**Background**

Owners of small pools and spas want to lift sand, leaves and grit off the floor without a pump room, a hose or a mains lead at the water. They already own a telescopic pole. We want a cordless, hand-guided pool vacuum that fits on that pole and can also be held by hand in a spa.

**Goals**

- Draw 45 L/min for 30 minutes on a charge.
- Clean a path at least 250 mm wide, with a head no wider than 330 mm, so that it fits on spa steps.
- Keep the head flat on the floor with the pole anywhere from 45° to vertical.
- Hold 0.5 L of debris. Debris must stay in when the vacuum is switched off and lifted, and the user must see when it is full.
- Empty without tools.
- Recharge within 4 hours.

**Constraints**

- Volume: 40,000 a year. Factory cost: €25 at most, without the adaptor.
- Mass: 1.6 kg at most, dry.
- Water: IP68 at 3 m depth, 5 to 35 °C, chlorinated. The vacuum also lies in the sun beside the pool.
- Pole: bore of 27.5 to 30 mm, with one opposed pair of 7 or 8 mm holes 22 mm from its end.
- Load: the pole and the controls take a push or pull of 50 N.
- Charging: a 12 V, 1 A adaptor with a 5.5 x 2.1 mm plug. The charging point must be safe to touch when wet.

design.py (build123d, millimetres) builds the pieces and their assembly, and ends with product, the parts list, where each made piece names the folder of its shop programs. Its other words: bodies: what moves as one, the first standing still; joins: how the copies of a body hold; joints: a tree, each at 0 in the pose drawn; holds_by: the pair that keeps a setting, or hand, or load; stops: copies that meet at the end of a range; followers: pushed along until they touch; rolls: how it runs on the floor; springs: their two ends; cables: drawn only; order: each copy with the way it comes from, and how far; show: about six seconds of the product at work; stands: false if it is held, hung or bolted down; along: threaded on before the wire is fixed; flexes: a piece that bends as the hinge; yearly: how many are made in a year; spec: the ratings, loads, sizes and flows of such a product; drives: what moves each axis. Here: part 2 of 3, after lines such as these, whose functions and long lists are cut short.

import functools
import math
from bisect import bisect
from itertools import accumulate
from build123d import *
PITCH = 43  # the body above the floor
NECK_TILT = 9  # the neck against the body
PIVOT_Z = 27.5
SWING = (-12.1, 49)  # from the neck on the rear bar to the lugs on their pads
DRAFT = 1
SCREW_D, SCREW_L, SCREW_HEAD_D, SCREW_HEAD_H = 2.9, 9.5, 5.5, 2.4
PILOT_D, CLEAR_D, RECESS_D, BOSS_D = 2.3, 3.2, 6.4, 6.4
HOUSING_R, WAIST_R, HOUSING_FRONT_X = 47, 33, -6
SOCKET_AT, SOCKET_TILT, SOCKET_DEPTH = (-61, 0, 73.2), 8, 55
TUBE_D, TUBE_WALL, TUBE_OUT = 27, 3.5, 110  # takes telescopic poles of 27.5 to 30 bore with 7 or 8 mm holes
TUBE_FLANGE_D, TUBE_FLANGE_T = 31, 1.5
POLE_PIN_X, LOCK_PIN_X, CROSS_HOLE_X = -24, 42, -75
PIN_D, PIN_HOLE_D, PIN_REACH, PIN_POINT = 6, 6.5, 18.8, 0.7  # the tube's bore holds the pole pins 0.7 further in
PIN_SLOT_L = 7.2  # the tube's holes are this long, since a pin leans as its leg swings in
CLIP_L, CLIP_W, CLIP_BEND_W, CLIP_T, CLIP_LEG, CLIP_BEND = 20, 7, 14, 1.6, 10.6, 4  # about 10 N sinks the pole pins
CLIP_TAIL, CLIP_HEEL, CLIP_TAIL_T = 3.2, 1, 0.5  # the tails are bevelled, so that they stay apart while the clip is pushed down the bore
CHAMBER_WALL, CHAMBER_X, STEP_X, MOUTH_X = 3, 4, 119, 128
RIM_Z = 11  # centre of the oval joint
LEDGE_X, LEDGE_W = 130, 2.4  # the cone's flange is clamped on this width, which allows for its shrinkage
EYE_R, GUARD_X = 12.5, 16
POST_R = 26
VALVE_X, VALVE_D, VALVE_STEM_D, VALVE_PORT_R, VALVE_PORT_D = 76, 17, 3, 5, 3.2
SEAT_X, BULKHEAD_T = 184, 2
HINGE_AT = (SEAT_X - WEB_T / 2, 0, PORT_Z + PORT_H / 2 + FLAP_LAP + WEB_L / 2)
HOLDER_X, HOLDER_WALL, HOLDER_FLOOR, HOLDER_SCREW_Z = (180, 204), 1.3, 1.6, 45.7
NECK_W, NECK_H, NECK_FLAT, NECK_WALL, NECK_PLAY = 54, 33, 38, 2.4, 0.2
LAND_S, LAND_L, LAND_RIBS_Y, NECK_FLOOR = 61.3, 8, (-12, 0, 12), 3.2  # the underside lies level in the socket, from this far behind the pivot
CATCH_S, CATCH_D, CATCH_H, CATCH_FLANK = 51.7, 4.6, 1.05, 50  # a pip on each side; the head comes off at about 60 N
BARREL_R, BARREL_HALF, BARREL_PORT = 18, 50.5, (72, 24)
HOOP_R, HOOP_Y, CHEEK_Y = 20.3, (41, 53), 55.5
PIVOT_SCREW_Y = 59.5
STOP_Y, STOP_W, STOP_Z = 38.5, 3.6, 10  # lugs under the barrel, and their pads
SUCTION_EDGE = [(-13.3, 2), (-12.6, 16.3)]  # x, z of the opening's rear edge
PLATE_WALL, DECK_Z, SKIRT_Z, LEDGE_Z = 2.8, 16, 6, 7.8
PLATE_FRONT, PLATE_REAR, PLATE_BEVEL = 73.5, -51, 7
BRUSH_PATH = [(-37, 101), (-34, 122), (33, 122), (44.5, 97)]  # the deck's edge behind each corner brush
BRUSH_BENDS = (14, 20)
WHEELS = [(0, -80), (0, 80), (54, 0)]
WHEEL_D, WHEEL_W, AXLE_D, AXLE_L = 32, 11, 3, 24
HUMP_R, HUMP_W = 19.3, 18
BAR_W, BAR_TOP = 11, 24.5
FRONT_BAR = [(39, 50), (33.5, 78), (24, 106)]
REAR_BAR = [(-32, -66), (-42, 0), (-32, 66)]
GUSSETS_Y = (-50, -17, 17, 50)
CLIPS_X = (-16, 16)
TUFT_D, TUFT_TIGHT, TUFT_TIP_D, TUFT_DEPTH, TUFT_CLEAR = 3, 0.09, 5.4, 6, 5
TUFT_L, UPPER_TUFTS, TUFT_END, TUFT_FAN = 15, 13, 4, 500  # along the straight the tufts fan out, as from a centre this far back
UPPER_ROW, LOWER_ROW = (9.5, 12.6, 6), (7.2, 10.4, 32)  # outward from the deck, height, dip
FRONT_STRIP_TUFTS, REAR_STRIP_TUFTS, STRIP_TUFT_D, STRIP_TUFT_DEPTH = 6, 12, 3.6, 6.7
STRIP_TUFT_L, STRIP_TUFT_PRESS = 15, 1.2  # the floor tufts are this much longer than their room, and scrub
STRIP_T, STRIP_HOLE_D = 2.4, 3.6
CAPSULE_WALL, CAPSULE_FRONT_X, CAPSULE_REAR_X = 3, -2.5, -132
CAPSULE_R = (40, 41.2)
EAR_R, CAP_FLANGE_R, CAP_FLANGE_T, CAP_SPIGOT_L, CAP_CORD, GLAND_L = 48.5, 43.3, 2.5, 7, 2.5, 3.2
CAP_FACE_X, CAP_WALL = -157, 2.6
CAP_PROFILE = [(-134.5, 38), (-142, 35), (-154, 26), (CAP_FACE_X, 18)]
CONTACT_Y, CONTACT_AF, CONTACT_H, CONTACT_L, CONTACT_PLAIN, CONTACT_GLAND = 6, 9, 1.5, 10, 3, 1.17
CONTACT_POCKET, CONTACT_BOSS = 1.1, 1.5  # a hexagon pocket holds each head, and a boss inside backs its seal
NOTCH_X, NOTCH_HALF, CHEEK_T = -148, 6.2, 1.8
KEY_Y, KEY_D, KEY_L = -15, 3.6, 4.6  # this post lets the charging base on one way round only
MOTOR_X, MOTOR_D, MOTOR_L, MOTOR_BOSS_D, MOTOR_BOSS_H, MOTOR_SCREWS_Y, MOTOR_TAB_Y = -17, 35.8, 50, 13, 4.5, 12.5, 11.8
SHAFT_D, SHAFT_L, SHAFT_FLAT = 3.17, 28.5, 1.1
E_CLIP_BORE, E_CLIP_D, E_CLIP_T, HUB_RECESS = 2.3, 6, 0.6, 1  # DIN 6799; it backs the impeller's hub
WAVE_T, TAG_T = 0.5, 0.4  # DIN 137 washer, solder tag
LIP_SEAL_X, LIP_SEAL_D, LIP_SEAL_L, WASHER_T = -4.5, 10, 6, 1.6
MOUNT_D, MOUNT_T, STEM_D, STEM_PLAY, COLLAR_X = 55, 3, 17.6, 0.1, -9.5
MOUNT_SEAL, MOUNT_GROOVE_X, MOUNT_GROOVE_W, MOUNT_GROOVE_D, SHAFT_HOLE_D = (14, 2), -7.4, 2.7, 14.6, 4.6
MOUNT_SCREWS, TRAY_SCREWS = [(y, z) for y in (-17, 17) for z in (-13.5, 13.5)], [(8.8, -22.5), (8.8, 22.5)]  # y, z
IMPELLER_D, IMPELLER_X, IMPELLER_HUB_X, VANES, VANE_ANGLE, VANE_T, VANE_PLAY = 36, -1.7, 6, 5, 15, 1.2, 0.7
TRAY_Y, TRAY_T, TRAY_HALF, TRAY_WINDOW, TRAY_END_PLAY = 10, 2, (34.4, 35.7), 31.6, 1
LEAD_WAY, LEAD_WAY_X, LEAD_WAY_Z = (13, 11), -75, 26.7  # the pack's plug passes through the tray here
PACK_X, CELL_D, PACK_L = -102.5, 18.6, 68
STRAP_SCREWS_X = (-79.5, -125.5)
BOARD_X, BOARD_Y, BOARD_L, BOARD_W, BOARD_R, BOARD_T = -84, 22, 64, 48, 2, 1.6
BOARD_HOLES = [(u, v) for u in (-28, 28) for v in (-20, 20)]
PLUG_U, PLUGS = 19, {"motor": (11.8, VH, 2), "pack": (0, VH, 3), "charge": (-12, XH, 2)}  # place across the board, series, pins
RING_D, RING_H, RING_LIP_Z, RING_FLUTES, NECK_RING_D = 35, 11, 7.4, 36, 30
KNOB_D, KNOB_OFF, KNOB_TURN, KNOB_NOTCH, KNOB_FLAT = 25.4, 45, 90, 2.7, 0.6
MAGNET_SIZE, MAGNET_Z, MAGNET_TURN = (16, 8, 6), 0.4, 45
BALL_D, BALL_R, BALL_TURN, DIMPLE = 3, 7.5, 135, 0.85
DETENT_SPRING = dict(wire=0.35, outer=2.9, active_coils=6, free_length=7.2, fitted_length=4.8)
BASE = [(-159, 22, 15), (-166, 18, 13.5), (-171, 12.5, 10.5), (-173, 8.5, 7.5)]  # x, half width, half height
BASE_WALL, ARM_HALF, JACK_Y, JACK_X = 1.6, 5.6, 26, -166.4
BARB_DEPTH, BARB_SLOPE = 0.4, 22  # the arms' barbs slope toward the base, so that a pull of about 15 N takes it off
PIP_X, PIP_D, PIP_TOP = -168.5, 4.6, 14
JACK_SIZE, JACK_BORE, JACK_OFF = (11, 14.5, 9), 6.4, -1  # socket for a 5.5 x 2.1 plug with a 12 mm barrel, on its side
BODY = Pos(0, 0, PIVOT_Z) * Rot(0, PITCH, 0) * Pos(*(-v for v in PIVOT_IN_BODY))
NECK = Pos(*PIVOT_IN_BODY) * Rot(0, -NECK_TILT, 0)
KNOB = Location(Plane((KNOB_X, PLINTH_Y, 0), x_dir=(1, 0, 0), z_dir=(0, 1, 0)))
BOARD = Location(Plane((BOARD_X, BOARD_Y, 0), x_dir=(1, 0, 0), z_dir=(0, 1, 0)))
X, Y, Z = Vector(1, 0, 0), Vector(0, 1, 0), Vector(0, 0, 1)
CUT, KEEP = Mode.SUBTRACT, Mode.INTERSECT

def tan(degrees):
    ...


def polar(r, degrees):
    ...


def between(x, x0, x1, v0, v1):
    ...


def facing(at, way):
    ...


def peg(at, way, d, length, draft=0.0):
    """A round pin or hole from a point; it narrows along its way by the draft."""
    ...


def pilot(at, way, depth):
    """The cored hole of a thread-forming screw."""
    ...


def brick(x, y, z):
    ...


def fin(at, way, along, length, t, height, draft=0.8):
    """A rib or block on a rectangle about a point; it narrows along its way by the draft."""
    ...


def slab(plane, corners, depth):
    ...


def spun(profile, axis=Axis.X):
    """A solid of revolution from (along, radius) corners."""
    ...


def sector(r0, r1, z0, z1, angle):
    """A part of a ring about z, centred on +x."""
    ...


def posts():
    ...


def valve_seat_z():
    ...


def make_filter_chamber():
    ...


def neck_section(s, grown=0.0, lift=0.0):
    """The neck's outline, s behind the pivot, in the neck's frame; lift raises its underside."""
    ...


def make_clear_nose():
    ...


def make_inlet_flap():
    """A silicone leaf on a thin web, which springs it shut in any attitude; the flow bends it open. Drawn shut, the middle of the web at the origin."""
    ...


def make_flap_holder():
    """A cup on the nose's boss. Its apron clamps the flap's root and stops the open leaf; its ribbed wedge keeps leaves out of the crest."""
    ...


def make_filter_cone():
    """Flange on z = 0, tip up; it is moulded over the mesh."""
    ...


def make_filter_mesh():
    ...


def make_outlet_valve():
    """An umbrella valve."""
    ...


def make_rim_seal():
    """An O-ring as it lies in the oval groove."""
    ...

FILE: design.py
# ---------------------------------------------------------------- pole connector
def connector_bores(past=0):
    """Two cores that meet round the cross boss."""
    boss = peg((CROSS_HOLE_X, -TUBE_D / 2, 0), Y, 12.4, TUBE_D)
    return [peg((CROSS_HOLE_X, 0, 0), way * X, TUBE_D - 2 * TUBE_WALL, abs(end - CROSS_HOLE_X) + past, -0.52) - boss for end, way in ((SOCKET_DEPTH, 1), (-TUBE_OUT, -1))]


def pin_slot(at, way, length):
    """The hole of a clip's pin; its long side lies along the tube."""
    with BuildSketch(Plane(at, x_dir=X, z_dir=way)) as slot:
        SlotOverall(PIN_SLOT_L, PIN_HOLE_D)
    return Solid.extrude(slot.sketch.face(), way * length)


def connector_outside():
    r = TUBE_D / 2
    with BuildPart() as tube:
        add(spun([(-TUBE_OUT, 0), (-TUBE_OUT, r - 1), (1.5 - TUBE_OUT, r), (-TUBE_FLANGE_T, r), (0.2 - TUBE_FLANGE_T, TUBE_FLANGE_D / 2), (-0.2, TUBE_FLANGE_D / 2), (0, r), (SOCKET_DEPTH - 1, r), (SOCKET_DEPTH, r - 0.6), (SOCKET_DEPTH, 0)]))
        for side in (-1, 1):  # a well on each side, with a hollow post in it
            add(peg((CROSS_HOLE_X, side * 1.2, 0), side * Y, 9, r, -1) - peg((CROSS_HOLE_X, 0, 0), side * Y, 3.9, r - 0.5, 0.8), mode=CUT)
            add(peg((CROSS_HOLE_X, side * (r - 3.4), 0), side * Y, 1.6, 5), mode=CUT)
        add(pin_slot((POLE_PIN_X, -r - 1, 0), Y, TUBE_D + 2), mode=CUT)
    return tube.part


def make_pole_connector():
    with BuildPart() as tube:
        add(connector_outside())
        add(connector_bores(), mode=CUT)
        add(pin_slot((LOCK_PIN_X, 0, -TUBE_D), Z, 2 * TUBE_D), mode=CUT)
    return tube.part


def clip_outline(z):
    less = abs(z) * tan(0.55)
    out, inner, bend, tail = CLIP_LEG - less, CLIP_LEG - CLIP_T + less, CLIP_BEND - less, less - CLIP_TAIL
    eye, back = CLIP_BEND - CLIP_T + less, CLIP_LEG - CLIP_TAIL_T + 0.6 * less
    with BuildLine() as line:
        Polyline((CLIP_L, bend), (4, out), (tail, out), (tail, back), (-CLIP_HEEL, inner), (3.8, inner), (CLIP_L, eye))
        ThreePointArc((CLIP_L, eye), (CLIP_L + eye, 0), (CLIP_L, -eye))
        Polyline((CLIP_L, -eye), (3.8, -inner), (-CLIP_HEEL, -inner), (tail, -back), (tail, -out), (4, -out), (CLIP_L, -bend))
        ThreePointArc((CLIP_L, -bend), (CLIP_L + bend, 0), (CLIP_L, bend))
    return Pos(0, 0, z) * Wire(line.edges())


def make_spring_clip():
    """A hairpin with a pin on each leg; the pins lie on the y axis, the bend toward +x."""
    leg = CLIP_LEG
    with BuildPart() as clip:
        add(Solid.make_loft([clip_outline(z) for z in (-CLIP_BEND_W / 2, 0, CLIP_BEND_W / 2)], ruled=True))
        half = [(-5, CLIP_W / 2), (5, CLIP_W / 2), (CLIP_L - 2, CLIP_BEND_W / 2), (CLIP_L + 5, CLIP_BEND_W / 2)]  # the legs widen toward the bend, where the moment is
        add(slab(Plane.XZ.offset(-leg - 1), [*half, *((x, -z) for x, z in half[::-1])], 2 * leg + 2), mode=KEEP)
        for side in (-1, 1):
            add(facing((0, 0, 0), side * Y) * spun([(leg - 0.3, 0), (leg - 0.3, PIN_D / 2), (PIN_REACH - PIN_POINT, PIN_D / 2), (PIN_REACH, PIN_D / 2 - PIN_POINT), (PIN_REACH, 0)], Axis.Z))
            add([fin((0, side * (leg + 1.6), up * 0.7), up * Z, Y, 3.3, 2.2, PIN_D / 2, -1) for up in (-1, 1)], mode=CUT)  # cored where the tube's wall hides it
    return clip.part


# ---------------------------------------------------------------- head
def neck_outside():
    with BuildPart() as neck:
        add(peg((0, -BARREL_HALF, 0), Y, 2 * BARREL_R, 2 * BARREL_HALF))
        chamfer(neck.edges().filter_by(GeomType.CIRCLE), 0.5)
        add(Solid.make_loft([neck_section(0), neck_section(LAND_S), neck_section(LAND_S + 11, lift=11 * tan(NECK_TILT))], ruled=True))
        add([*stop_lugs(), *land_ribs(), *catches()])
        split(bisect_by=neck_end())
        chamfer(neck.faces().sort_by(Axis.X)[0].edges(), 0.4)
    return neck.part


def stop_lugs():
    """With the body upright they bear flat on the rear edge of the suction opening.."""
    (x0, z0), (x1, z1) = SUCTION_EDGE
    face = [(between(z, z0, z1, x0, x1), z - PIVOT_Z) for z in (z1, STOP_Z + 0.2)]
    upright = Rot(0, NECK_TILT - PITCH - SWING[1], 0)
    return [upright * slab(Plane.XZ.offset(-side * STOP_Y - STOP_W / 2), [*face, (-5, -16.55), (-9.5, -13.5)], STOP_W) & fin((0, side * STOP_Y, 0), -Z, X, 50, STOP_W, 20) for side in (-1, 1)]


def neck_end():
    return Plane(NECK.inverse() * Location(Plane.YZ.offset(SEAT_X + BULKHEAD_T + 0.1)))


def land_ribs():
    """They carry the level land on to the socket's mouth.."""
    h, front = NECK_H / 2, LAND_L - LAND_S
    return [slab(Plane.XZ.offset(-y - 1), [(-LAND_S, 1 - h), (-LAND_S, -h), (front, -h - LAND_L * tan(NECK_TILT)), (front + 2, 1 - h)], 2) for y in LAND_RIBS_Y]


def catches():
    sunk = 0.4
    return [peg((-CATCH_S, side * (NECK_W / 2 - sunk), 0), side * Y, CATCH_D + 2 * sunk / tan(CATCH_FLANK), CATCH_H + sunk, 90 - CATCH_FLANK) for side in (-1, 1)]


def make_neck():
    """In the neck's frame: the barrel on the y axis, the neck toward -x."""
    with BuildPart() as neck:
        add(neck_outside())
        add([*neck_voids(), *barrel_bores()], mode=CUT)
    return neck.part


def neck_voids():
    """The neck's bore, and the port that takes the water from the cradle."""
    bore = Solid.make_loft([neck_section(s, g - NECK_WALL, NECK_FLOOR - NECK_WALL) for s, g in ((75, 0.25), (4, -0.45))], ruled=True)
    return bore, fin((4, 0, 0), X, Y, *BARREL_PORT, 16, -1)


def barrel_bores():
    return [peg((0, side * BARREL_HALF, 0), -side * Y, 2 * (BARREL_R - NECK_WALL), BARREL_HALF, 0.7) for side in (-1, 1)]


def journal(y0, y1, r):
    """A round-topped block that stands on the deck beside a pivot cap."""
    wires = []
    for y, q in ((y0, r), (y1, r - (y1 - y0) * tan(DRAFT))):
        with BuildLine(Plane.XZ.offset(-y)) as outline:
            ThreePointArc((q, 0), (0, q), (-q, 0))
            Polyline((-q, 0), (-q, DECK_Z - PIVOT_Z), (q, DECK_Z - PIVOT_Z), (q, 0))
        wires.append(outline.wire())
    return Solid.make_loft(wires, ruled=True)


def pivot_pilot():
    return pilot((0, PIVOT_SCREW_Y, DECK_Z - PIVOT_Z), Z, SCREW_L - PLATE_WALL + 1)


def make_pivot_cap():
    """Bearing of one barrel end, on the pivot's axis; the left one, open toward -y."""
    y0, y1 = HOOP_Y
    with BuildPart() as cap:
        add(facing((0, 0, 0), Y) * spun([(y0, BARREL_R + 0.35), (y0, HOOP_R), (y1 - 1, HOOP_R - 0.17), (y1, HOOP_R - 1.1), (y1, 0), (BARREL_HALF + 0.4, 0), (BARREL_HALF + 0.4, BARREL_R + 0.2)], Axis.Z))
        add([journal(y1 - 0.5, 58, 6.3), journal(57.5, 63.5, 4.8)])
        chamfer(cap.faces().sort_by(Axis.Y)[-1].edges().filter_by(lambda e: e.center().Z > DECK_Z - PIVOT_Z + 1), 1.3)
        add(fin((0, BARREL_HALF, -3), Y, Z, 12.6, 7.6, 6, DRAFT), mode=CUT)
        add(peg((0, BARREL_HALF, 0.2), Y, 5.2, 11, DRAFT), mode=CUT)
        add(pivot_pilot(), mode=CUT)
    return cap.part


@functools.cache
def brush_line():
    """The left end of the deck, from rear to front."""
    with BuildLine() as line:
        Polyline(*BRUSH_PATH)
    wire = line.wire()
    for corner, r in zip(BRUSH_PATH[1:3], BRUSH_BENDS):
        wire = wire.fillet_2d(r, [wire.vertices().sort_by_distance((*corner, 0))[0]])
    return wire


def along_brush(f):
    """A point of that line and its outward direction."""
    line = brush_line()
    return line @ f, Z.cross(line % f)


def brush_sweep(profile):
    """A section of (outward, z) corners drawn along that line."""
    p, n = along_brush(0)
    return Solid.sweep(Face(Wire.make_polygon([p + n * o + Z * z for o, z in profile])), brush_line())


def arc_bar(points, width, z0, z1, draft):
    """A round-ended bar on an arc; it narrows from z0 to z1."""
    wires = []
    for z, w in ((z0, width), (z1, width - 2 * abs(z1 - z0) * tan(draft))):
        with BuildSketch(Plane.XY.offset(z)) as plan:
            SlotArc(Edge.make_three_point_arc(*points), w)
        wires.append(plan.sketch.face().outer_wire())
    return Solid.make_loft(wires, ruled=True)


def bars():
    return [FRONT_BAR, [(x, -y) for x, y in FRONT_BAR], REAR_BAR]


def hump(x, y, inset):
    r, half = HUMP_R - inset, HUMP_W / 2 - inset
    with BuildPart() as wheel_house:
        with BuildSketch(Plane.XZ):
            with BuildLine():
                ThreePointArc((r, 0), (0, r), (-r, 0))
                Polyline((-r, 0), (-r - 0.2, -9 - inset), (r + 0.2, -9 - inset), (r, 0))
            make_face()
        extrude(amount=half + 2, both=True)
        add(fin((0, 0, -12), Z, X, 60, 2 * half + 0.4, 34, 1), mode=KEEP)
        if not inset:
            fillet(wheel_house.edges().filter_by(lambda e: abs(e.center().Y) > half - 1 and e.center().Z > -8), 1.4)
    return Pos(x, y, DECK_Z) * wheel_house.part


def plate_plan(z, inset, bevel):
    """The outline between the corner brushes."""
    front, rear, side = PLATE_FRONT - inset - bevel, PLATE_REAR + inset, 130
    with BuildSketch(Plane.XY.offset(z)) as plan:
        with BuildLine():
            lead = ThreePointArc((front - 29.5, -side), (front, 0), (front - 29.5, side))
            tail = ThreePointArc((rear + 11, side), (rear, 0), (rear + 11, -side))
            Line(lead @ 1, tail @ 0)
            Line(tail @ 1, lead @ 0)
        make_face()
    return plan.sketch.face().outer_wire()


def brush_end():
    """What lies beyond the deck's edge at the left brush."""
    (p0, n0), (p1, n1) = along_brush(0), along_brush(1)
    line = brush_line()
    rest = Wire.make_polygon([p1, p1 + n1 * 30, Vector(80, 160), Vector(-80, 160), p0 + n0 * 30, p0], close=False)
    return Face(Wire([*line.edges(), *rest.edges()]))


@functools.cache
def plate_outside():
    beyond = Solid.extrude(brush_end(), Z * 30)
    with BuildPart() as outside:
        add(Solid.make_loft([plate_plan(SKIRT_Z, 0, 0), plate_plan(SKIRT_Z + 3.5, 0.1, 0), plate_plan(DECK_Z, 0.4, PLATE_BEVEL)], ruled=True))
        add([beyond, beyond.mirror(Plane.XZ)], mode=CUT)
        ledge = brush_sweep([(-2, SKIRT_Z), (5.5, SKIRT_Z), (5.5, LEDGE_Z), (0.15, LEDGE_Z), (0.02, DECK_Z), (-2, DECK_Z)])
        add([ledge, ledge.mirror(Plane.XZ)])
        for x, y in WHEELS:
            add(hump(x, y, 0))
            add(Pos(x, y, DECK_Z) * facing((0, 0, 0), Y) * spun([(-14.2, 0), (-14.2, 2.2), (-12.5, 3.6), (-8, 4), (8, 4), (12.5, 3.6), (14.2, 2.2), (14.2, 0)], Axis.Z))
        for bar in bars():
            rail = arc_bar(bar, BAR_W, DECK_Z - 1, BAR_TOP, 2)
            add(rail.fillet(0.9, rail.edges().group_by(Axis.Z)[-1]))
        add(cradle())
        add([slab(Plane.XZ.offset(-y - 2), [(22, 15), (30, 15), (23, 31.5), (22, 31.5)], 4) & fin((26, y, 14), Z, X, 12, 2.2, 20) for y in GUSSETS_Y])
    return outside.part


def cradle():
    """The front wall before the barrel, and the cheeks beside the pivot caps."""
    top = PIVOT_Z + 9.5
    with BuildPart() as walls:
        add(slab(Plane.XZ.offset(-60), [(7.5, 15), (25.8, 15), (22.3, top - 0.8), (17.5, top + 5), (11.5, top + 7.5), (8.5, top + 6.5)], 120))
        add(slab(Plane.XZ.offset(-60), [(-21.5, 15), (-11.3, 15), (-11.8, PIVOT_Z + 1.5), (-20.8, PIVOT_Z + 1.5)], 120))
        add(fin((0, 0, 14), Z, X, 80, 2 * CHEEK_Y + 1, 40), mode=KEEP)
        add(fin((0, 0, 14), Z, X, 80, 2 * HOOP_Y[1] + 0.6, 40, -0.6), mode=CUT)
        add(slab(Plane.XZ.offset(-HOOP_Y[1] - 1), [(17, 15), (25.8, 15), (22.3, top - 0.8), (21.3, top), (15, top - 1)], 2 * HOOP_Y[1] + 2))
    return walls.part


def cradle_room():
    """Under the front wall, and the suction opening."""
    with BuildPart() as room:
        add(slab(Plane.XZ.offset(-60), [SUCTION_EDGE[0], (24, 2), (23.4, 14), (20.5, PIVOT_Z + 5), (15.5, PIVOT_Z + 8.1), SUCTION_EDGE[1]], 120))
        add(fin((0, 0, 0), Z, X, 80, 2 * HOOP_Y[1] + 1.6, 46, 0.55), mode=KEEP)
    return room.part


def pivot_seat():
    hoops = [peg((0, side * (HOOP_Y[0] - 0.4), PIVOT_Z), side * Y, 2 * HOOP_R + 0.6, HOOP_Y[1] - HOOP_Y[0] + 0.7) for side in (-1, 1)]
    ramp = slab(Plane.XZ.offset(-NECK_W / 2), [(-12, 13.7), (-12, 17), (-20.2, 17)], NECK_W)  # room for the neck as it lies down
    return [peg((0, -HOOP_Y[0], PIVOT_Z), Y, 2 * BARREL_R + 0.8, 2 * HOOP_Y[0]), *hoops, ramp]


def clip_windows():
    """Where the corner brushes' tongues pass the deck's edge."""
    y = BRUSH_PATH[1][1]
    return [fin((x, side * (y - 2), 2), Z, X, 9.4, 7, LEDGE_Z + 0.7, 3) for x in CLIPS_X for side in (-1, 1)]


def strip_peg():
    """A hollow peg, tight in the strip's hole, with a ring that keeps the strip on until it is prised off."""
    r, t = STRIP_HOLE_D / 2 + 0.045, STRIP_T
    return spun([(1, 0), (1, r), (-t, r), (-t - 0.2, r + 0.12), (-t - 0.45, r + 0.12), (-t - 1.2, r - 0.35), (-t - 1.2, 0.8), (0, 0.75), (0, 0)], Axis.Z)


def strip_pegs(bar):
    arc = Edge.make_three_point_arc(*bar)
    count = REAR_STRIP_TUFTS if bar is REAR_BAR else FRONT_STRIP_TUFTS
    return [arc @ ((k + 0.5) / (count - 1)) for k in ((0, 5, 10) if bar is REAR_BAR else (0, 4))]


@functools.cache
def plate_room():
    roof = DECK_Z - PLATE_WALL
    with BuildPart() as ribs:
        side = brush_sweep([(-PLATE_WALL + 0.25, 0), (12, 0), (12, DECK_Z), (-PLATE_WALL, DECK_Z)])
        beyond = Solid.extrude(brush_end(), Z * 30)
        add([side, side.mirror(Plane.XZ), beyond, beyond.mirror(Plane.XZ)])
        for f in (0, 1):  # the ends of the brushes' notches
            p, n = along_brush(f)
            wall = fin(p + n * 4 + Z * DECK_Z, -Z, n, 12.4, 2 * PLATE_WALL, DECK_Z)
            add([wall, wall.mirror(Plane.XZ)])
        for x, y in WHEELS:  # bearing blocks of the axle
            add(fin((x, y, DECK_Z), -Z, X, 7.4, AXLE_L + 4.4, 5))
        add([fin((-19, side * STOP_Y, DECK_Z), -Z, X, 14, 2.6, DECK_Z - STOP_Z) for side in (-1, 1)])  # pads of the neck's lugs
        for x in CLIPS_X:  # catches of the corner brushes
            add([fin((x, s * 108, DECK_Z), -Z, X, 8, 1.6, DECK_Z - LEDGE_Z - 1.9) for s in (-1, 1)])
    with BuildPart() as room:
        add(Solid.make_loft([plate_plan(SKIRT_Z - 1, PLATE_WALL - 0.1, 0), plate_plan(SKIRT_Z + 2.4, PLATE_WALL, 0), plate_plan(roof, PLATE_WALL + 0.2, PLATE_BEVEL - 1.8)], ruled=True))
        add(ribs.part, mode=CUT)
        for x, y in WHEELS:
            add(hump(x, y, 2.3))
            add(peg((x, y - AXLE_L / 2 - 0.2, DECK_Z), Y, AXLE_D + 0.06, AXLE_L + 0.4))
            add(slab(Plane.XZ.offset(-y - AXLE_L / 2 - 0.2), [(x - 2, 10), (x + 2, 10), (x + 1.31, 14.6), (x + 1.31, DECK_Z), (x - 1.31, DECK_Z), (x - 1.31, 14.6)], AXLE_L + 0.4))  # the axle snaps in
        for bar in bars():
            add(arc_bar(bar, BAR_W - 3.6, roof - 1, BAR_TOP - 2, 1.5))
            add([Pos(p + Z * (BAR_TOP - 2)) * strip_peg() for p in strip_pegs(bar)], mode=CUT)
        add([cradle_room(), *clip_windows()])
        add([peg((0, side * PIVOT_SCREW_Y, roof - 1), Z, CLEAR_D, PLATE_WALL + 1) for side in (-1, 1)])
    return room.part


def make_head_plate():
    with BuildPart() as plate:
        add(plate_outside())
        add(plate_room(), mode=CUT)
        add(pivot_seat(), mode=CUT)
    return plate.part


@functools.cache
def corner_tufts():
    """Root and direction of each tuft of the left brush: the upper row, evenly spaced, then the lower one between them."""
    steps = [k / 400 for k in range(401)]
    roots = [p + n * UPPER_ROW[0] for p, n in map(along_brush, steps)]
    run = [0, *accumulate((b - a).length for a, b in zip(roots, roots[1:]))]
    marks = [between(k, 0, 2 * UPPER_TUFTS - 2, TUFT_END, run[-1] - TUFT_END) for k in range(2 * UPPER_TUFTS - 1)]
    places = [along_brush(between(s, run[i - 1], run[i], steps[i - 1], steps[i])) for s in marks for i in [bisect(run, s)]]
    return [[(p + n * out + Z * z, (n + X * (p.X / TUFT_FAN) - Z * tan(dip)).normalized()) for p, n in places[first::2]] for first, (out, z, dip) in enumerate((UPPER_ROW, LOWER_ROW))]


def brush_ends():
    """What is cut off the two ends of a corner brush, with draft."""
    ends = [(along_brush(f), way) for f, way in ((0.003, -1), (0.997, 1))]
    return [fin(p + n * 4 + n.cross(Z) * (2 * way) + Z * LEDGE_Z, up * Z, n, 16, 4, 9, -up * 1.2) for (p, n), way in ends for up in (1, -1)]


def brush_blank():
    """A bar with a lobe for each upper tuft; it is cored from below up to the wall that the staples need round their holes."""
    y = BRUSH_PATH[1][1]
    lobes = [(Vector(root.X, root.Y, LEDGE_Z), Vector(way.X, way.Y).normalized()) for root, way in corner_tufts()[0]]
    with BuildPart() as carrier:
        add(brush_sweep([(0.35, LEDGE_Z), (7.4, LEDGE_Z), (7.1, 13.9), (5.4, DECK_Z), (0.5, DECK_Z)]))
        add([fin(p - n * 2.5, Z, n, 6.2, 7.2, 7.6, 7) for p, n in lobes])
        add(brush_sweep([(1.4, LEDGE_Z - 1), (6.2, LEDGE_Z - 1), (6.2, LEDGE_Z), (1.5, 10.8)]), mode=CUT)
        add(brush_ends(), mode=CUT)
        add([fin(p - n * 4.3 - Z, Z, n, 5.4, 4.2, 3.4, 5) for p, n in lobes], mode=CUT)
        for x in CLIPS_X:  # snap tongues
            add(slab(Plane.YZ.offset(x - 4), [(y + 1, LEDGE_Z), (y + 1, LEDGE_Z + 1.7), (107, LEDGE_Z + 1.7), (107, LEDGE_Z + 2.5), (106, LEDGE_Z + 2.5), (103.5, LEDGE_Z + 1), (103.5, LEDGE_Z)], 8))
    return carrier.part


def make_left_brush_carrier():
    with BuildPart() as carrier:
        add(brush_blank())
        r = TUFT_D / 2
        hole = spun([(TUFT_CLEAR, 0), (TUFT_CLEAR, r), (-TUFT_DEPTH, r), (-TUFT_DEPTH - r * tan(31), 0)], Axis.Z)
        add([facing(root, way) * hole for row in corner_tufts() for root, way in row], mode=CUT)
    return carrier.part


def make_right_brush_carrier():
    with BuildPart() as carrier:
        add(make_left_brush_carrier())
        mirror(about=Plane.XZ, mode=Mode.REPLACE)
    return carrier.part


def make_corner_tuft():
    """A bundle of nylon filaments, stapled into its hole; it spreads toward the tip."""
    r = (TUFT_D + TUFT_TIGHT) / 2
    with BuildPart() as bundle:
        add(spun([(-TUFT_DEPTH, 0), (-TUFT_DEPTH, r - 0.3), (0.5 - TUFT_DEPTH, r), (1.5, r), (TUFT_L, TUFT_TIP_D / 2), (TUFT_L, 0)], Axis.Z))
    return bundle.part


def make_floor_tuft():
    r, depth, room = (STRIP_TUFT_D + TUFT_TIGHT) / 2, STRIP_TUFT_DEPTH, STRIP_TUFT_L - STRIP_TUFT_PRESS
    trail = math.sqrt(1.5 * STRIP_TUFT_PRESS * room)
    with BuildPart() as bundle:
        add(spun([(-depth, 0), (-depth, r - 0.3 - depth * tan(DRAFT)), (0.5 - depth, r - (depth - 0.5) * tan(DRAFT)), (0, r), (0, 0)], Axis.Z))
        for f in (0, 0.5, 1):
            with BuildSketch(Plane.XY.offset(f * room)):
                with Locations((trail * f * f, 0)):
                    Circle(between(f * f, 0, 1, r, TUFT_TIP_D / 2))
        loft()
    return bundle.part


def strip_tufts(bar):
    count = REAR_STRIP_TUFTS if bar is REAR_BAR else FRONT_STRIP_TUFTS
    return [Edge.make_three_point_arc(*bar) @ (k / (count - 1)) + Z * (STRIP_TUFT_L - STRIP_TUFT_PRESS) for k in range(count)]


def brush_strip(bar):
    """Carrier of an underside brush: it lies in a bar's channel, on its pegs.."""
    top = BAR_TOP - 2
    with BuildPart() as strip:
        add(arc_bar(bar, BAR_W - 4.6, top, top - STRIP_T, DRAFT))
        add([peg(Vector(p.X, p.Y, top - 2), -Z, BAR_W - 4.9, top - 2 - p.Z, DRAFT) for p in strip_tufts(bar)])
        add([peg(p, Z, STRIP_TUFT_D, STRIP_TUFT_DEPTH, DRAFT) for p in strip_tufts(bar)], mode=CUT)
        add([peg(p + Z * top, -Z, STRIP_HOLE_D, STRIP_T + 0.5) for p in strip_pegs(bar)], mode=CUT)
    return strip.part


def make_front_brush_strip():
    return brush_strip(FRONT_BAR)


def make_rear_brush_strip():
    return brush_strip(REAR_BAR)


def make_wheel():
    r, h, bore = WHEEL_D / 2, WHEEL_W / 2, AXLE_D / 2 + 0.12
    half = [(h + 0.8, bore), (h + 0.8, 3.4), (1, 3.6), (1, r - 2.3), (h, r - 2.1), (h, r - 0.9), (h - 1, r - 0.1)]
    with BuildPart() as wheel:
        add(spun([*half, (0, r), *((-z, q) for z, q in half[::-1])], Axis.Z))
    return wheel.part


# ---------------------------------------------------------------- dry capsule and pump
def ears():
    return [polar(EAR_R, a) for a in range(45, 360, 90)]


def make_capsule():
    """The dry housing: collar and bosses for the motor's mount in its floor, posts for the chamber, ears for the cap.."""
    front, rear, t = CAPSULE_FRONT_X, CAPSULE_REAR_X, CAPSULE_WALL
    r0, r1 = CAPSULE_R
    seat, bore = MOTOR_X + MOUNT_T, STEM_D / 2 + STEM_PLAY
    gland = r1 - t + 0.8 * CAP_CORD
    with BuildPart() as capsule:
        add(spun([(front, bore - 0.035), (front, WAIST_R - 0.8), (front - 0.8, WAIST_R - 0.1), (-9.5, WAIST_R), (-13.5, r0), (rear + 8, r1), (rear + 5, CAP_FLANGE_R - 0.1), (rear, CAP_FLANGE_R),
                  (rear, gland + 0.5), (rear + 0.5, gland), (rear + GLAND_L, gland), (rear + GLAND_L, r1 - t + 0.1), (-15, r0 - t), (-10.9, WAIST_R - t), (front - t, WAIST_R - t - 0.15),
                  (front - t, bore + 2.3), (COLLAR_X, bore + 2.2), (COLLAR_X, bore + 0.5), (COLLAR_X + 1.2, bore + 0.025)]))
        for y, z in MOUNT_SCREWS:
            add(peg((front - 1, y, z), -X, BOSS_D + 0.2, front - 1 - seat, 1))
            add(pilot((seat, y, z), X, front - t - seat), mode=CUT)
        for y, z in posts():
            add(peg((front - 1, y, z), X, BOSS_D + 0.4, CHAMBER_X - front + 1, 1))
            add(pilot((CHAMBER_X, y, z), -X, SCREW_L - CHAMBER_WALL + 0.8), mode=CUT)
        for a in range(45, 360, 90):  # guide vanes take the swirl out of the outflow
            add(Rot(a, 0, 0) * fin((front - 1, 0, POST_R), X, (0, -1, 0.75), 12, 1.6, CHAMBER_X - front + 0.7))
            add(Rot(a - 90, 0, 0) * fin((rear, 0, (CAP_FLANGE_R - 1.5 + EAR_R) / 2), X, Z, EAR_R - CAP_FLANGE_R + 1.5, 3, 10))
        for y, z in ears():
            add(peg((rear, y, z), X, BOSS_D + 0.6, 10, 1))
            add(pilot((rear, y, z), X, 8), mode=CUT)
        for side in (-1, 1):  # rails for the tray
            add(fin((-12.5, TRAY_Y + TRAY_T + 1.5, side * 34.5), -X, Z, 5.4, 2.6, 62, 0.55) & peg((-12, 0, 0), -X, 2 * r0 - 3, 70))
            add(fin((-12.5, TRAY_Y - 1.5, side * 35.3), -X, Z, 5.4, 2.6, 62, 0.55) & peg((-12, 0, 0), -X, 2 * r0 - 3, 70))
    return capsule.part


def mount_holes():
    """The cored screw holes, in the mount's frame, whose x is the body's z."""
    places = [(z, -y) for y, z in MOUNT_SCREWS + TRAY_SCREWS] + [(0, -MOTOR_SCREWS_Y), (0, MOTOR_SCREWS_Y)]
    return [peg((x, y, MOUNT_T), -Z, CLEAR_D, MOUNT_T + 1, -5) for x, y in places]


def make_motor_mount():
    """The motor bears on z = 0. The stem holds the shaft seal, and passes the capsule's floor into the water.."""
    tip, floor, groove = CAPSULE_FRONT_X - MOTOR_X, LIP_SEAL_X - MOTOR_X, MOUNT_GROOVE_X - MOTOR_X
    r, stem, root, boss, seal = MOUNT_D / 2, STEM_D / 2, MOUNT_GROOVE_D / 2, MOTOR_BOSS_D / 2 + 0.05, LIP_SEAL_D / 2
    with BuildPart() as mount:
        add(spun([(0, boss + 0.4), (0, r - 0.3), (0.3, r), (MOUNT_T, r), (MOUNT_T, stem), (groove, stem), (groove, root), (groove + MOUNT_GROOVE_W, root), (groove + MOUNT_GROOVE_W, stem), (tip - 0.6, stem), (tip, stem - 0.35),
                  (tip, SHAFT_HOLE_D / 2), (floor, SHAFT_HOLE_D / 2), (floor, seal), (floor - LIP_SEAL_L + 0.4, seal), (floor - LIP_SEAL_L, seal + 0.4), (floor - LIP_SEAL_L, boss), (0.4, boss)], Axis.Z))
        add(mount_holes(), mode=CUT)
    return mount.part


def cap_notches():
    """The charging base hooks into these."""
    (x0, r0), (x1, r1) = CAP_PROFILE[1:3]
    r = between(NOTCH_X, x0, x1, r0, r1) - 1.2
    return [Rot(a, 0, 0) * slab(Plane.XY.offset(-NOTCH_HALF), [(NOTCH_X, r), (NOTCH_X + 4.5, r + 3.3), (NOTCH_X + 4.5, 60), (NOTCH_X, 60)], 2 * NOTCH_HALF) for a in (0, 180)]

def make_rear_cap():
    rear, bore, t = CAPSULE_REAR_X, CAPSULE_R[1] - CAPSULE_WALL, CAP_WALL
    face = rear - CAP_FLANGE_T
    with BuildPart() as forks:  # they hold the tray's rear edge
        add([fin((-142, y, side * 35), X, Z, 6, 2.4, 24, 0.7) for side in (-1, 1) for y in (TRAY_Y - 1.2, TRAY_Y + TRAY_T + 1.2)])
        add(spun([(-142, 0), (-142, 33), (rear - 2, 37.2), (rear + CAP_SPIGOT_L, 37.2), (rear + 14, 36.9), (rear + 14, 0)]), mode=KEEP)
    with BuildPart() as cap:
        add(spun([(CAP_FACE_X, 0), *CAP_PROFILE[::-1], (face, CAP_FLANGE_R), (rear, CAP_FLANGE_R), (rear, bore), (rear + CAP_SPIGOT_L - 0.8, bore - 0.1), (rear + CAP_SPIGOT_L, bore - 0.6),
                  (rear + CAP_SPIGOT_L, bore - 2.2), (rear - 0.8, bore - 2.4), (-141, 32.4), (-152, 24.2), (CAP_FACE_X + t, 17.5), (CAP_FACE_X + t, 0)]))
        fillet(cap.edges().filter_by(GeomType.CIRCLE).filter_by(lambda e: abs(e.radius - CAP_PROFILE[2][1]) < 0.01), 3)
        with BuildSketch(Plane.YZ.offset(face)):
            with PolarLocations(EAR_R - 2.5, 4, 45):
                SlotCenterToCenter(5, BOSS_D + 0.8)
        extrude(amount=CAP_FLANGE_T)
        add([peg((face, y, z), X, CLEAR_D, CAP_FLANGE_T) for y, z in ears()], mode=CUT)
        for z in (-1, 1):  # cheeks keep the base's arms from sliding off sideways
            middle = z * (ARM_HALF + 0.2 + CHEEK_T / 2)
            cheek = slab(Plane.XY.offset(middle - 2), [(-138, 34.4), (face, 36.4), (face, 37.7), (-144, 36.4), (-156.4, 28), (-158.6, 21), (-156, 16.6), (-153, 24)], 4) & fin((face, 27, middle), -X, Y, 30, CHEEK_T + 0.3, 25, 0.55)
            add([cheek, cheek.mirror(Plane.XZ)])
        add([forks.part, peg((CAP_FACE_X, KEY_Y, 0), -X, KEY_D, KEY_L, 3)])
        add(cap_notches(), mode=CUT)
        with BuildSketch(Plane.YZ.offset(CAP_FACE_X)):
            SlotCenterToCenter(2 * CONTACT_Y, CONTACT_AF + 3.6)
            with Locations((-CONTACT_Y, 0), (CONTACT_Y, 0)):
                RegularPolygon(CONTACT_AF / 2 + 0.08, 6, major_radius=False, rotation=30, mode=CUT)
        extrude(amount=-CONTACT_POCKET)
        for y in (-CONTACT_Y, CONTACT_Y):  # each contact's boss and hole, the seat of its O-ring, and two ribs that hold its tag
            add(peg((CAP_FACE_X + t, y, 0), X, 9, CONTACT_BOSS, 10))
            add([fin((CAP_FACE_X + t, y + side * 2.6, 7.4), X, Z, 3, 1.4, CONTACT_BOSS + 1.4) for side in (-1, 1)])
            add([peg((CAP_FACE_X, y, 0), X, 3.1, t + CONTACT_BOSS), peg((CAP_FACE_X, y, 0), X, 6.6, CONTACT_GLAND)], mode=CUT)
    return cap.part


def make_charging_contact():
    """A stud with a hexagon head and a rolled M3 thread; the underside of its head on z = 0."""
    with BuildPart() as stud:
        with BuildSketch():
            RegularPolygon(CONTACT_AF / 2, 6, major_radius=False)
        extrude(amount=CONTACT_H)
        add(spun([(0, 0), (0, 1.5), (0.4 - CONTACT_L, 1.5), (-CONTACT_L, 1.1), (-CONTACT_L, 0)], Axis.Z))
    return stud.part


def make_impeller():
    """Back plate on z = 0."""
    r, eye, plate = IMPELLER_D / 2, EYE_R - 1.5, 1.6
    rim, tip = CHAMBER_X - IMPELLER_X - VANE_PLAY, CHAMBER_X + 4 - IMPELLER_X - VANE_PLAY
    wrap = math.degrees(math.log((r - 0.7) / eye) / tan(VANE_ANGLE))
    spine = Edge.make_three_point_arc(*(polar(eye * ((r - 0.7) / eye) ** f, -wrap * f) for f in (0, 0.5, 1)))
    with BuildPart() as impeller:
        vane = arc_bar([spine @ f for f in (0, 0.5, 1)], VANE_T + 0.1, 1, tip + 1, 0.6)
        add([Rot(0, 0, k * 360 / VANES) * vane for k in range(VANES)])
        add(spun([(0, 0), (0, r + 1), (rim - 0.7, r + 1), (tip, EYE_R), (tip, 0)], Axis.Z), mode=KEEP)
        add(spun([(0, 0), (0, r), (plate, r), (plate, 6.5), (3.2, 4.2), (IMPELLER_HUB_X - IMPELLER_X, 3.8), (IMPELLER_HUB_X - IMPELLER_X, 0)], Axis.Z))
        with BuildSketch():
            Circle(SHAFT_D / 2 + 0.04)
            with Locations((SHAFT_FLAT + 2.04, 0)):
                Rectangle(4, 4, mode=CUT)
        extrude(amount=10, mode=CUT)
        add(peg((0, 0, 0), Z, E_CLIP_D + 0.8, HUB_RECESS), mode=CUT)
    return impeller.part


def board_holes():
    return [(BOARD * Pos(u, v)).position for u, v in BOARD_HOLES]


def tray_pilots():
    return [pilot((MOTOR_X, y, z), -X, SCREW_L - MOUNT_T + 1.5) for y, z in TRAY_SCREWS]


def make_motor_tray():
    """Carries pack and board."""
    y0, y1, rear = TRAY_Y, TRAY_Y + TRAY_T, CAPSULE_REAR_X + CAP_SPIGOT_L + TRAY_END_PLAY
    pack = CELL_D + 0.3
    with BuildPart() as tray:
        with BuildSketch(Plane.XZ.offset(-y1)):
            half = [(MOTOR_X, 29), (MOTOR_X - 4, TRAY_HALF[0]), (rear, TRAY_HALF[1]), (rear, 8), (rear - 6, 4)]
            Polygon(*half, *((x, -z) for x, z in half[::-1]), align=None)
            with Locations((MOTOR_X - 29, 0)):
                Rectangle(58, TRAY_WINDOW, mode=CUT)
            with Locations((LEAD_WAY_X, LEAD_WAY_Z), (LEAD_WAY_X, -LEAD_WAY_Z)):  # ways for the leads
                RectangleRounded(*LEAD_WAY, 2, mode=CUT)
        extrude(amount=TRAY_T)
        for y, z in TRAY_SCREWS:  # a boss, and a rib that runs from it to the pack's pocket
            add([peg((MOTOR_X, y, z), -X, BOSS_D - 0.2, SCREW_L), slab(Plane.YZ.offset(MOTOR_X - SCREW_L), [(y, z - BOSS_D / 2 + 0.1), (y1, z - BOSS_D / 2), (y1, z + BOSS_D / 2), (y, z + BOSS_D / 2 - 0.1)], SCREW_L)])
            add(fin(((MOTOR_X - SCREW_L + PACK_X + pack + 2) / 2, y0 + 1, 0.9 * z), -Y, X, MOTOR_X - SCREW_L - PACK_X - pack, 1.4, 3.5))
        add(tray_pilots(), mode=CUT)
        for side in (-1, 1):
            add([fin((PACK_X + side * (pack + 1), y0 + 1, z), -Y, Z, 22, 1.9, 14) for z in (-19, 19)])  # the pack's pocket
            add(fin((PACK_X, y1, side * (PACK_L / 2 + 0.85)), -Y, X, 26, 1.4, 13))
        for x in STRAP_SCREWS_X:
            add(peg((x, y0 + 1, 0), -Y, BOSS_D, 2 * y0 + 1, 0.8))
            add([pilot((x, -y0, 0), Y, y0), pilot((x, y1, 0), -Y, y0)], mode=CUT)
        for p in board_holes():
            add(peg((p.X, y1 - 1, p.Z), Y, BOSS_D - 0.4, BOARD_Y - y1 + 1, DRAFT))
            add(pilot(p, -Y, BOARD_Y - y1), mode=CUT)
    return tray.part


def make_pack_strap():
    """Holds the pack down through a foam pad.."""
    span = STRAP_SCREWS_X[0] - STRAP_SCREWS_X[1]
    with BuildPart() as strap:
        with BuildSketch():
            RectangleRounded(span + 8, 24, 4)
            with Locations((-span / 2, 0), (span / 2, 0)):
                Circle(CLEAR_D / 2, mode=CUT)
        extrude(amount=2)
        add([fin((0, y, 1.5), Z, X, span, 1.4, 3.4) for y in (-8, 8)])
    return strap.part


def pin_places(name):
    """Where a socket's pins stand across the board, from its middle."""
    _, (pitch, *_), pins = PLUGS[name]
    return [(k - (pins - 1) / 2) * pitch for k in range(pins)]


def make_control_board():
    with BuildPart() as board:
        with BuildSketch():
            RectangleRounded(BOARD_L, BOARD_W, BOARD_R)
            with Locations(*BOARD_HOLES):
                Circle(CLEAR_D / 2, mode=CUT)
            for name, (v, (*_, hole), _) in PLUGS.items():
                with Locations(*((PLUG_U, v + off) for off in pin_places(name))):
                    Circle(hole / 2, mode=CUT)
        extrude(amount=BOARD_T)
    return board.part


# ---------------------------------------------------------------- knob
def make_switch_knob():
    """On the plinth at z = 0, pointing along +x."""
    r, face, bar = KNOB_D / 2, 8.6, 13
    with BuildPart() as knob:
        add(spun([(0, r), (7.2, r - 0.2), (7.2, r - 1.5), (face + 1.5, r - 1.6), (face + 1.5, r - 2.6), (face, r - 3.4), (face, 0), (face - 1.8, 0), (face - 1.8, r - 3.4), (5.4, r - 1.9), (0, r - 1.8)], Axis.Z))
        with BuildSketch(Plane.XY.offset(face - 1)):
            SlotOverall(2 * r - 4, 7)
        extrude(amount=bar - face + 1, taper=3)
        fillet(knob.edges().group_by(Axis.Z)[-1], 1)
        add(brick((5.5, 11), (-0.6, 0.6), (bar - 0.6, bar + 1)), mode=CUT)  # pointer
        length, width, height = MAGNET_SIZE
        ball, along = polar(BALL_R, BALL_TURN), (*polar(1, MAGNET_TURN), 0)
        add(fin((0, 0, face - 1.5), -Z, along, length + 5, width + 3, face - 1.5 - MAGNET_Z, DRAFT))
        add(peg((*ball, face - 1), -Z, BALL_D + 2.8, face - 1, DRAFT))
        add(fin((*polar(BALL_R + 2.4, BALL_TURN), face - 1.5), -Z, (*polar(1, BALL_TURN), 0), 2.6, 3.6, face - 1.5, DRAFT))  # a web ties the ball's boss to the wall
        add(fin((0, 0, 0), Z, along, length + 0.35, width + 0.35, MAGNET_Z + height, DRAFT), mode=CUT)
        add(peg((*ball, 0), Z, BALL_D + 0.3, BALL_D - DIMPLE + DETENT_SPRING["fitted_length"], 0.7), mode=CUT)
        add(fin((0, 0, 0), Z, X, 17.6, 3.4, bar - 1.8, DRAFT), mode=CUT)  # the bar is hollow
        add(sector(10.7, 14, -1, KNOB_NOTCH, KNOB_TURN + 20), mode=CUT)  # its ends are the stops
        add(fin((KNOB_FLAT - r - 1, 0, 0), Z, X, 2, 12, 8, -DRAFT), mode=CUT)  # a flat keeps the gate's scar off the shell
    return knob.part


def make_knob_ring():
    r, lip = RING_D / 2, KNOB_D / 2 - 1.25
    with BuildPart() as ring:
        add(spun([(0, NECK_RING_D / 2 + 0.4), (0, r), (RING_H - 2.5, r - 0.8), (RING_H, r - 3.4), (RING_H, lip + 0.8), (RING_LIP_Z, lip), (RING_LIP_Z, NECK_RING_D / 2 - 0.07), (0.4, NECK_RING_D / 2 + 0.05)], Axis.Z))
        flute = peg((r + 0.15, 0, 1.4), (-0.8, 0, RING_H - 2.5), 1.5, RING_H)
        add([Rot(0, 0, k * 360 / RING_FLUTES) * flute for k in range(RING_FLUTES)], mode=CUT)
    return ring.part


# ---------------------------------------------------------------- charging base
def base_dome(inset):
    rows = [(x - inset * (k == 0) + inset * (k > 1) * (k - 1) / 2, a - 1.15 * inset, b - inset) for k, (x, a, b) in enumerate(BASE)]
    dome = Solid.make_loft([Wire([Edge.make_ellipse(a, b, Plane((x, 0, 0), x_dir=-Y, z_dir=X))]) for x, a, b in rows])
    x0, x1 = rows[0][0], rows[-1][0]
    return dome & fin(((x0 + x1) / 2, 0, -1), Z, X, x0 - x1 - 0.02, 80, 20)


@functools.cache
def base_outside():
    """The upper one of two halves, parted on z = 0. Pins and jack locate them for welding; the weld's ridge is left off."""
    x0 = BASE[0][0]
    (xa, ra), (xb, rb) = CAP_PROFILE[1:3]
    hook = between(NOTCH_X, xa, xb, ra, rb)
    barb = [(NOTCH_X + 0.05 + depth / tan(BARB_SLOPE), hook - depth) for depth in (-0.15, BARB_DEPTH)]
    arm = [(x0 - 0.1, 19), (xb - 0.9, rb + 0.1), *barb, (NOTCH_X + 4.4, hook + 4),
           (NOTCH_X + 3.2, hook + 4.9), (xb - 2.2, rb + 1.2), (x0 - 2.3, 19)]
    with BuildPart() as half:
        add(base_dome(0))
        add(fin((JACK_X, JACK_Y / 2 + 2, -1), Z, X, JACK_SIZE[0] + 3.6, JACK_Y - 4, JACK_SIZE[2] / 2 + 2.8, 1))
        for side in (-1, 1):
            with BuildSketch():
                Polygon(*((x, side * y) for x, y in arm[::side]), align=None)
            extrude(amount=ARM_HALF, taper=0.7)
        split(bisect_by=Plane.XY)
    return half.part


def base_rooms():
    x0 = BASE[0][0]
    return [
        base_dome(BASE_WALL) - fin((x0 - 3.7, 0, 16), -Z, X, 1.6, 60, 18, 0.7),  # a rib backs the pins' collars
        fin((JACK_X, JACK_Y - BASE_WALL - JACK_SIZE[1] / 2, -1), Z, X, JACK_SIZE[0] + 0.4, JACK_SIZE[1] + 0.3, JACK_SIZE[2] / 2 + 1.1),
        peg((JACK_X + JACK_OFF, JACK_Y - 3, 0), Y, JACK_BORE, 4),
        peg((x0 + 1, KEY_Y, 0), -X, KEY_D + 0.3, BASE_WALL + 1.2),
        *(peg((x0 + 1, side * CONTACT_Y, 0), -X, 2.2, 7) for side in (-1, 1))]


def base_pip():
    """A pip marks the base's top: its outside, and the pin that cores it."""
    r = PIP_D / 2
    with BuildPart() as pip:
        add(peg((PIP_X, 0, 8), Z, PIP_D, PIP_TOP - 8, 2))
        fillet(pip.edges().sort_by(Axis.Z)[-1], r - 0.8)
    return pip.part, peg((PIP_X, 0, 7), Z, r, PIP_TOP - 8.4, 2)


def make_upper_base_half():
    pip, pin = base_pip()
    with BuildPart() as half:
        add([base_outside(), pip])
        add([*base_rooms(), pin], mode=CUT)
    return half.part


def make_lower_base_half():
    with BuildPart() as half:
        add(base_outside())
        add(base_rooms(), mode=CUT)
        mirror(about=Plane.XY, mode=Mode.REPLACE)
    return half.part


# ---------------------------------------------------------------- bought parts
def pan_screw(d, length, head_d, point):
    with BuildPart() as screw:
        add(spun([(SCREW_HEAD_H, 0), (SCREW_HEAD_H, 1.8), (1.3, head_d / 2), (0, head_d / 2), (0, d / 2), (point - length, d / 2), (-length, d / 2 - point / 2), (-length, 0)], Axis.Z))
        add([brick((-a, a), (-b, b), (1, 3)) for a, b in ((1.5, 0.3), (0.3, 1.5))], mode=CUT)
    return screw.part


def make_screw():
    return pan_screw(SCREW_D, SCREW_L, SCREW_HEAD_D, 2.3)


def make_motor_screw():
    return pan_screw(3, 6, 5.6, 0.4)


def ring(bore, outer, height):
    with BuildPart() as part:
        with BuildSketch():
            Circle(outer / 2)
            Circle(bore / 2, mode=CUT)
        extrude(amount=height)
    return part.part


def make_seal_washer():
    return ring(6.4, 12, WASHER_T)


def make_wave_washer():
    return ring(3.2, 7, WAVE_T)  # as the screw presses it flat


def make_e_clip():
    """Open toward +x."""
    with BuildPart() as clip:
        add(ring(E_CLIP_BORE, E_CLIP_D, E_CLIP_T))
        add(brick((0, E_CLIP_D), (-0.97, 0.97), (0, E_CLIP_T)), mode=CUT)
    return clip.part


def make_lip_seal():
    """Two lips with grease between them; its rubber jacket is a quarter millimetre over the bore."""
    r, R, length = SHAFT_D / 2, (LIP_SEAL_D + 0.25) / 2, LIP_SEAL_L
    with BuildPart() as seal:
        add(spun([(0, R), (length, R), (length, R - 1.3), (length - 2.6, R - 1.3), (length - 2.6, r + 1.2), (length - 0.6, r + 1), (length - 1, r - 0.15), (2.2, r + 0.6), (0.6, r - 0.15), (0, r + 0.8)], Axis.Z))
    return seal.part


def hex_nut(collar):
    with BuildPart() as nut:
        with BuildSketch():
            RegularPolygon(2.75, 6, major_radius=False)
        extrude(amount=2.4)
        if collar:
            add(peg((0, 0, 2.4), Z, 5.2, collar, 10))
        add(peg((0, 0, 0), Z, 3, 5), mode=CUT)
    return nut.part


def make_impeller_nut():
    return hex_nut(1.6)


def make_contact_nut():
    return hex_nut(0)


def make_solder_tag():
    with BuildPart() as tag:
        with BuildSketch():
            Circle(3.2)
            with Locations((5, 0)):
                RectangleRounded(10, 3.2, 1.2)
            Circle(1.6, mode=CUT)
            with Locations((8.2, 0)):
                Circle(0.8, mode=CUT)
        extrude(amount=TAG_T)
    return tag.part


def o_ring(bore, cord):
    with BuildPart() as part:
        Torus((bore + cord) / 2, cord / 2)
    return part.part


def make_cap_seal():
    return o_ring(76, CAP_CORD)


def make_mount_seal():
    return o_ring(*MOUNT_SEAL)


def make_contact_seal():
    return o_ring(3, 1.5)


def make_motor():
    """540 can; its face on z = 0, the shaft toward +z."""
    r, boss = MOTOR_D / 2, MOTOR_BOSS_D / 2
    with BuildPart() as motor:
        add(spun([(MOTOR_BOSS_H, 0), (MOTOR_BOSS_H, boss), (0, boss), (0, r - 0.9), (-0.9, r), (7 - MOTOR_L, r), (7 - MOTOR_L, r - 0.5), (-MOTOR_L, r - 0.5), (-MOTOR_L, boss), (-MOTOR_L - 3, boss), (-MOTOR_L - 3, 0)], Axis.Z))
        add(peg((0, 0, MOTOR_BOSS_H), -Z, SHAFT_D + 0.04, MOTOR_L + MOTOR_BOSS_H + 1.1), mode=CUT)
        for side in (-1, 1):
            add(brick((side * MOTOR_TAB_Y - 0.2, side * MOTOR_TAB_Y + 0.2), (-1.8, 1.8), (-MOTOR_L, -MOTOR_L - 6)))  # terminals
            add(peg((side * MOTOR_SCREWS_Y, 0, 0), -Z, 3, 3), mode=CUT)
            add(brick((-6, 6), (side * (r - 2), side * (r + 1)), (-6, -18)), mode=CUT)  # cooling windows
    return motor.part


def make_motor_shaft():
    r, shoulder, thread = SHAFT_D / 2, IMPELLER_X + HUB_RECESS - MOTOR_X, IMPELLER_HUB_X - MOTOR_X - 1.5
    with BuildPart() as shaft:
        add(spun([(-MOTOR_L - 1, 0), (-MOTOR_L - 1, r), (thread, r), (thread, 1.5), (SHAFT_L - 0.4, 1.5), (SHAFT_L, 1.1), (SHAFT_L, 0)], Axis.Z))
        add(brick((SHAFT_FLAT, 3), (-2, 2), (shoulder, SHAFT_L)), mode=CUT)
        add(Pos(0, 0, shoulder - E_CLIP_T - 0.05) * ring(E_CLIP_BORE, E_CLIP_D, E_CLIP_T + 0.05), mode=CUT)
    return shaft.part


def make_battery_pack():
    """Two 18650 cells and their protection board in a shrink sleeve."""
    with BuildPart() as pack:
        with BuildSketch(Plane.XY.offset(-PACK_L / 2)):
            SlotCenterToCenter(CELL_D, CELL_D)
        extrude(amount=PACK_L)
        fillet(pack.edges().filter_by(Axis.Z, reverse=True), 1)
    return pack.part


def make_foam_pad():
    with BuildPart() as pad:
        Box(26, 20, 2, align=(Align.CENTER, Align.CENTER, Align.MIN))
    return pad.part


def header(name):
    """A right-angle socket on the board's top; its pins stand on the y axis, its mouth looks toward +x."""
    _, (_, ends, h, length, pin, _), _ = PLUGS[name]
    half = pin_places(name)[-1] + ends / 2
    with BuildPart() as socket:
        add(brick((-1.2, length), (-half, half), (0, h)))
        add(brick((2, length + 1), (0.8 - half, half - 0.8), (0.8, h - 0.8)), mode=CUT)
        add(brick((length - 5, length - 2.5), (-1.2, 1.2), (h - 1, h)), mode=CUT)  # window of the latch
        add([brick((-pin / 2, pin / 2), (y - pin / 2, y + pin / 2), (-3.2, 0.5)) for y in pin_places(name)])
    return socket.part


def plug(name):
    _, (_, ends, h, length, *_), _ = PLUGS[name]
    half = pin_places(name)[-1] + ends / 2
    with BuildPart() as housing:
        add(brick((2, length + 3), (0.85 - half, half - 0.85), (0.85, h - 0.85)))
        add(slab(Plane.XZ.offset(-1), [(length - 4.8, h - 1), (length - 2.6, h - 1), (length - 2.6, h - 0.4), (length - 3.2, h - 0.4)], 2))
    return housing.part


def make_power_socket():
    return header("motor")


def make_power_plug():
    return plug("motor")


def make_pack_socket():
    return header("pack")


def make_pack_plug():
    return plug("pack")


def make_charge_socket():
    return header("charge")


def make_charge_plug():
    return plug("charge")


def make_magnet():
    with BuildPart() as magnet:
        Box(*MAGNET_SIZE, align=(Align.CENTER, Align.CENTER, Align.MIN))
        chamfer(magnet.edges(), 0.2)
    return magnet.part


def make_detent_ball():
    with BuildPart() as ball:
        Sphere(BALL_D / 2)
    return ball.part


def make_axle():
    with BuildPart() as axle:
        Cylinder(AXLE_D / 2, AXLE_L, align=(Align.CENTER, Align.CENTER, Align.MIN))
        chamfer(axle.edges().filter_by(GeomType.CIRCLE), 0.3)
    return axle.part


def make_spring_pin():
    """A sprung contact, its tip pressed in to z = 0."""
    with BuildPart() as pin:
        add(spun([(0, 0), (0, 0.6), (0.4, 0.7), (0.4, 1), (2.3, 1), (2.3, 1.9), (3.35, 1.9), (3.35, 1), (7, 1), (7, 0)], Axis.Z))
    return pin.part


def make_dc_jack():
    with BuildPart() as jack:
        Box(*JACK_SIZE)
        add(peg((JACK_OFF, JACK_SIZE[1] / 2, 0), -Y, JACK_BORE, 9.5) - peg((JACK_OFF, JACK_SIZE[1] / 2 - 1.5, 0), -Y, 2, 9), mode=CUT)
    return jack.part


# ---------------------------------------------------------------- places
def on_body(at, way, across=Z):
    """A place on the body with its z along the way."""
    return BODY * Location(Plane(at, x_dir=across if abs(Vector(way).dot(across)) < 0.9 else X, z_dir=way))


def point(*at, frame=Location()):
    return [round(v, 3) for v in (BODY * frame * Pos(*at)).position]


def way(direction, frame=Location()):
    return [round(v, 5) for v in (BODY * frame * Pos(*direction)).position - (BODY * frame).position]


def chord(a, b):
    return Location(Plane((*a, 0), x_dir=Vector(b) - Vector(a), z_dir=Z))


def both_corners():
    return [(Vector(p.X, side * p.Y, p.Z), Vector(d.X, side * d.Y, d.Z)) for side in (1, -1) for row in corner_tufts() for p, d in row]


KNOB_POSE = KNOB * Rot(0, 0, -KNOB_OFF)
DETENT = KNOB_POSE * Pos(*polar(BALL_R, BALL_TURN))
BALL_Z = BALL_D / 2 - DIMPLE
CAP_INSIDE_X = CAP_FACE_X + CAP_WALL + CONTACT_BOSS
ON_BOARD = {name: BOARD * Pos(PLUG_U, v, BOARD_T) for name, (v, *_) in PLUGS.items()}
STRAP_Y = -TRAY_Y

if __name__ == "__main__":
    screw, cap, wheel, axle, clip = make_screw(), make_pivot_cap(), make_wheel(), make_axle(), make_spring_clip()
    corner_tuft, floor_tuft, front_strip = make_corner_tuft(), make_floor_tuft(), make_front_brush_strip()
    contact, contact_seal, tag, contact_nut, spring_pin = make_charging_contact(), make_contact_seal(), make_solder_tag(), make_contact_nut(), make_spring_pin()
    motor_screw, wave_washer = make_motor_screw(), make_wave_washer()
    right_bar, sides = bars()[1], (-1, 1)
    assembly = Compound(children=[
        Location() * make_head_plate(),  # Head plate-1
        *[facing((x, y, DECK_Z), Y) * wheel for x, y in WHEELS],  # Wheel
        *[facing((x, y - AXLE_L / 2, DECK_Z), Y) * axle for x, y in WHEELS],  # Axle
        Location() * make_left_brush_carrier(),  # Left brush carrier-1
        Location() * make_right_brush_carrier(),  # Right brush carrier-1
        *[facing(root, lean) * corner_tuft for root, lean in both_corners()],  # Corner tuft
        Location() * front_strip,  # Front brush strip-1
        chord(right_bar[2], right_bar[0]) * chord(FRONT_BAR[0], FRONT_BAR[2]).inverse() * front_strip,  # Front brush strip-2
        Location() * make_rear_brush_strip(),  # Rear brush strip-1
        *[Pos(root) * Rot(180, 0, 0) * floor_tuft for bar in bars() for root in strip_tufts(bar)],  # Floor tuft
        *[Pos(0, 0, PIVOT_Z) * Rot(0, 0, turn) * cap for turn in (0, 180)],  # Pivot cap
        *[facing((0, side * PIVOT_SCREW_Y, DECK_Z - PLATE_WALL), -Z) * screw for side in sides],  # Pivot screw
        BODY * NECK * make_neck(),  # Neck-1
        BODY * make_clear_nose(),  # Clear nose-1
        BODY * Pos(*HINGE_AT) * make_inlet_flap(),  # Inlet flap-1
        BODY * make_flap_holder(),  # Flap holder-1
        on_body((HOLDER_X[1] - HOLDER_FLOOR, 0, HOLDER_SCREW_Z), -X) * screw,  # Holder screw-1
        on_body((LEDGE_X, 0, RIM_Z), -X) * make_filter_cone(),  # Filter cone-1
        on_body((LEDGE_X, 0, RIM_Z), -X) * make_filter_mesh(),  # Filter mesh-1
        BODY * make_filter_chamber(),  # Filter chamber-1
        BODY * make_rim_seal(),  # Rim seal-1
        BODY * Pos(VALVE_X, 0, valve_seat_z()) * make_outlet_valve(),  # Outlet valve-1
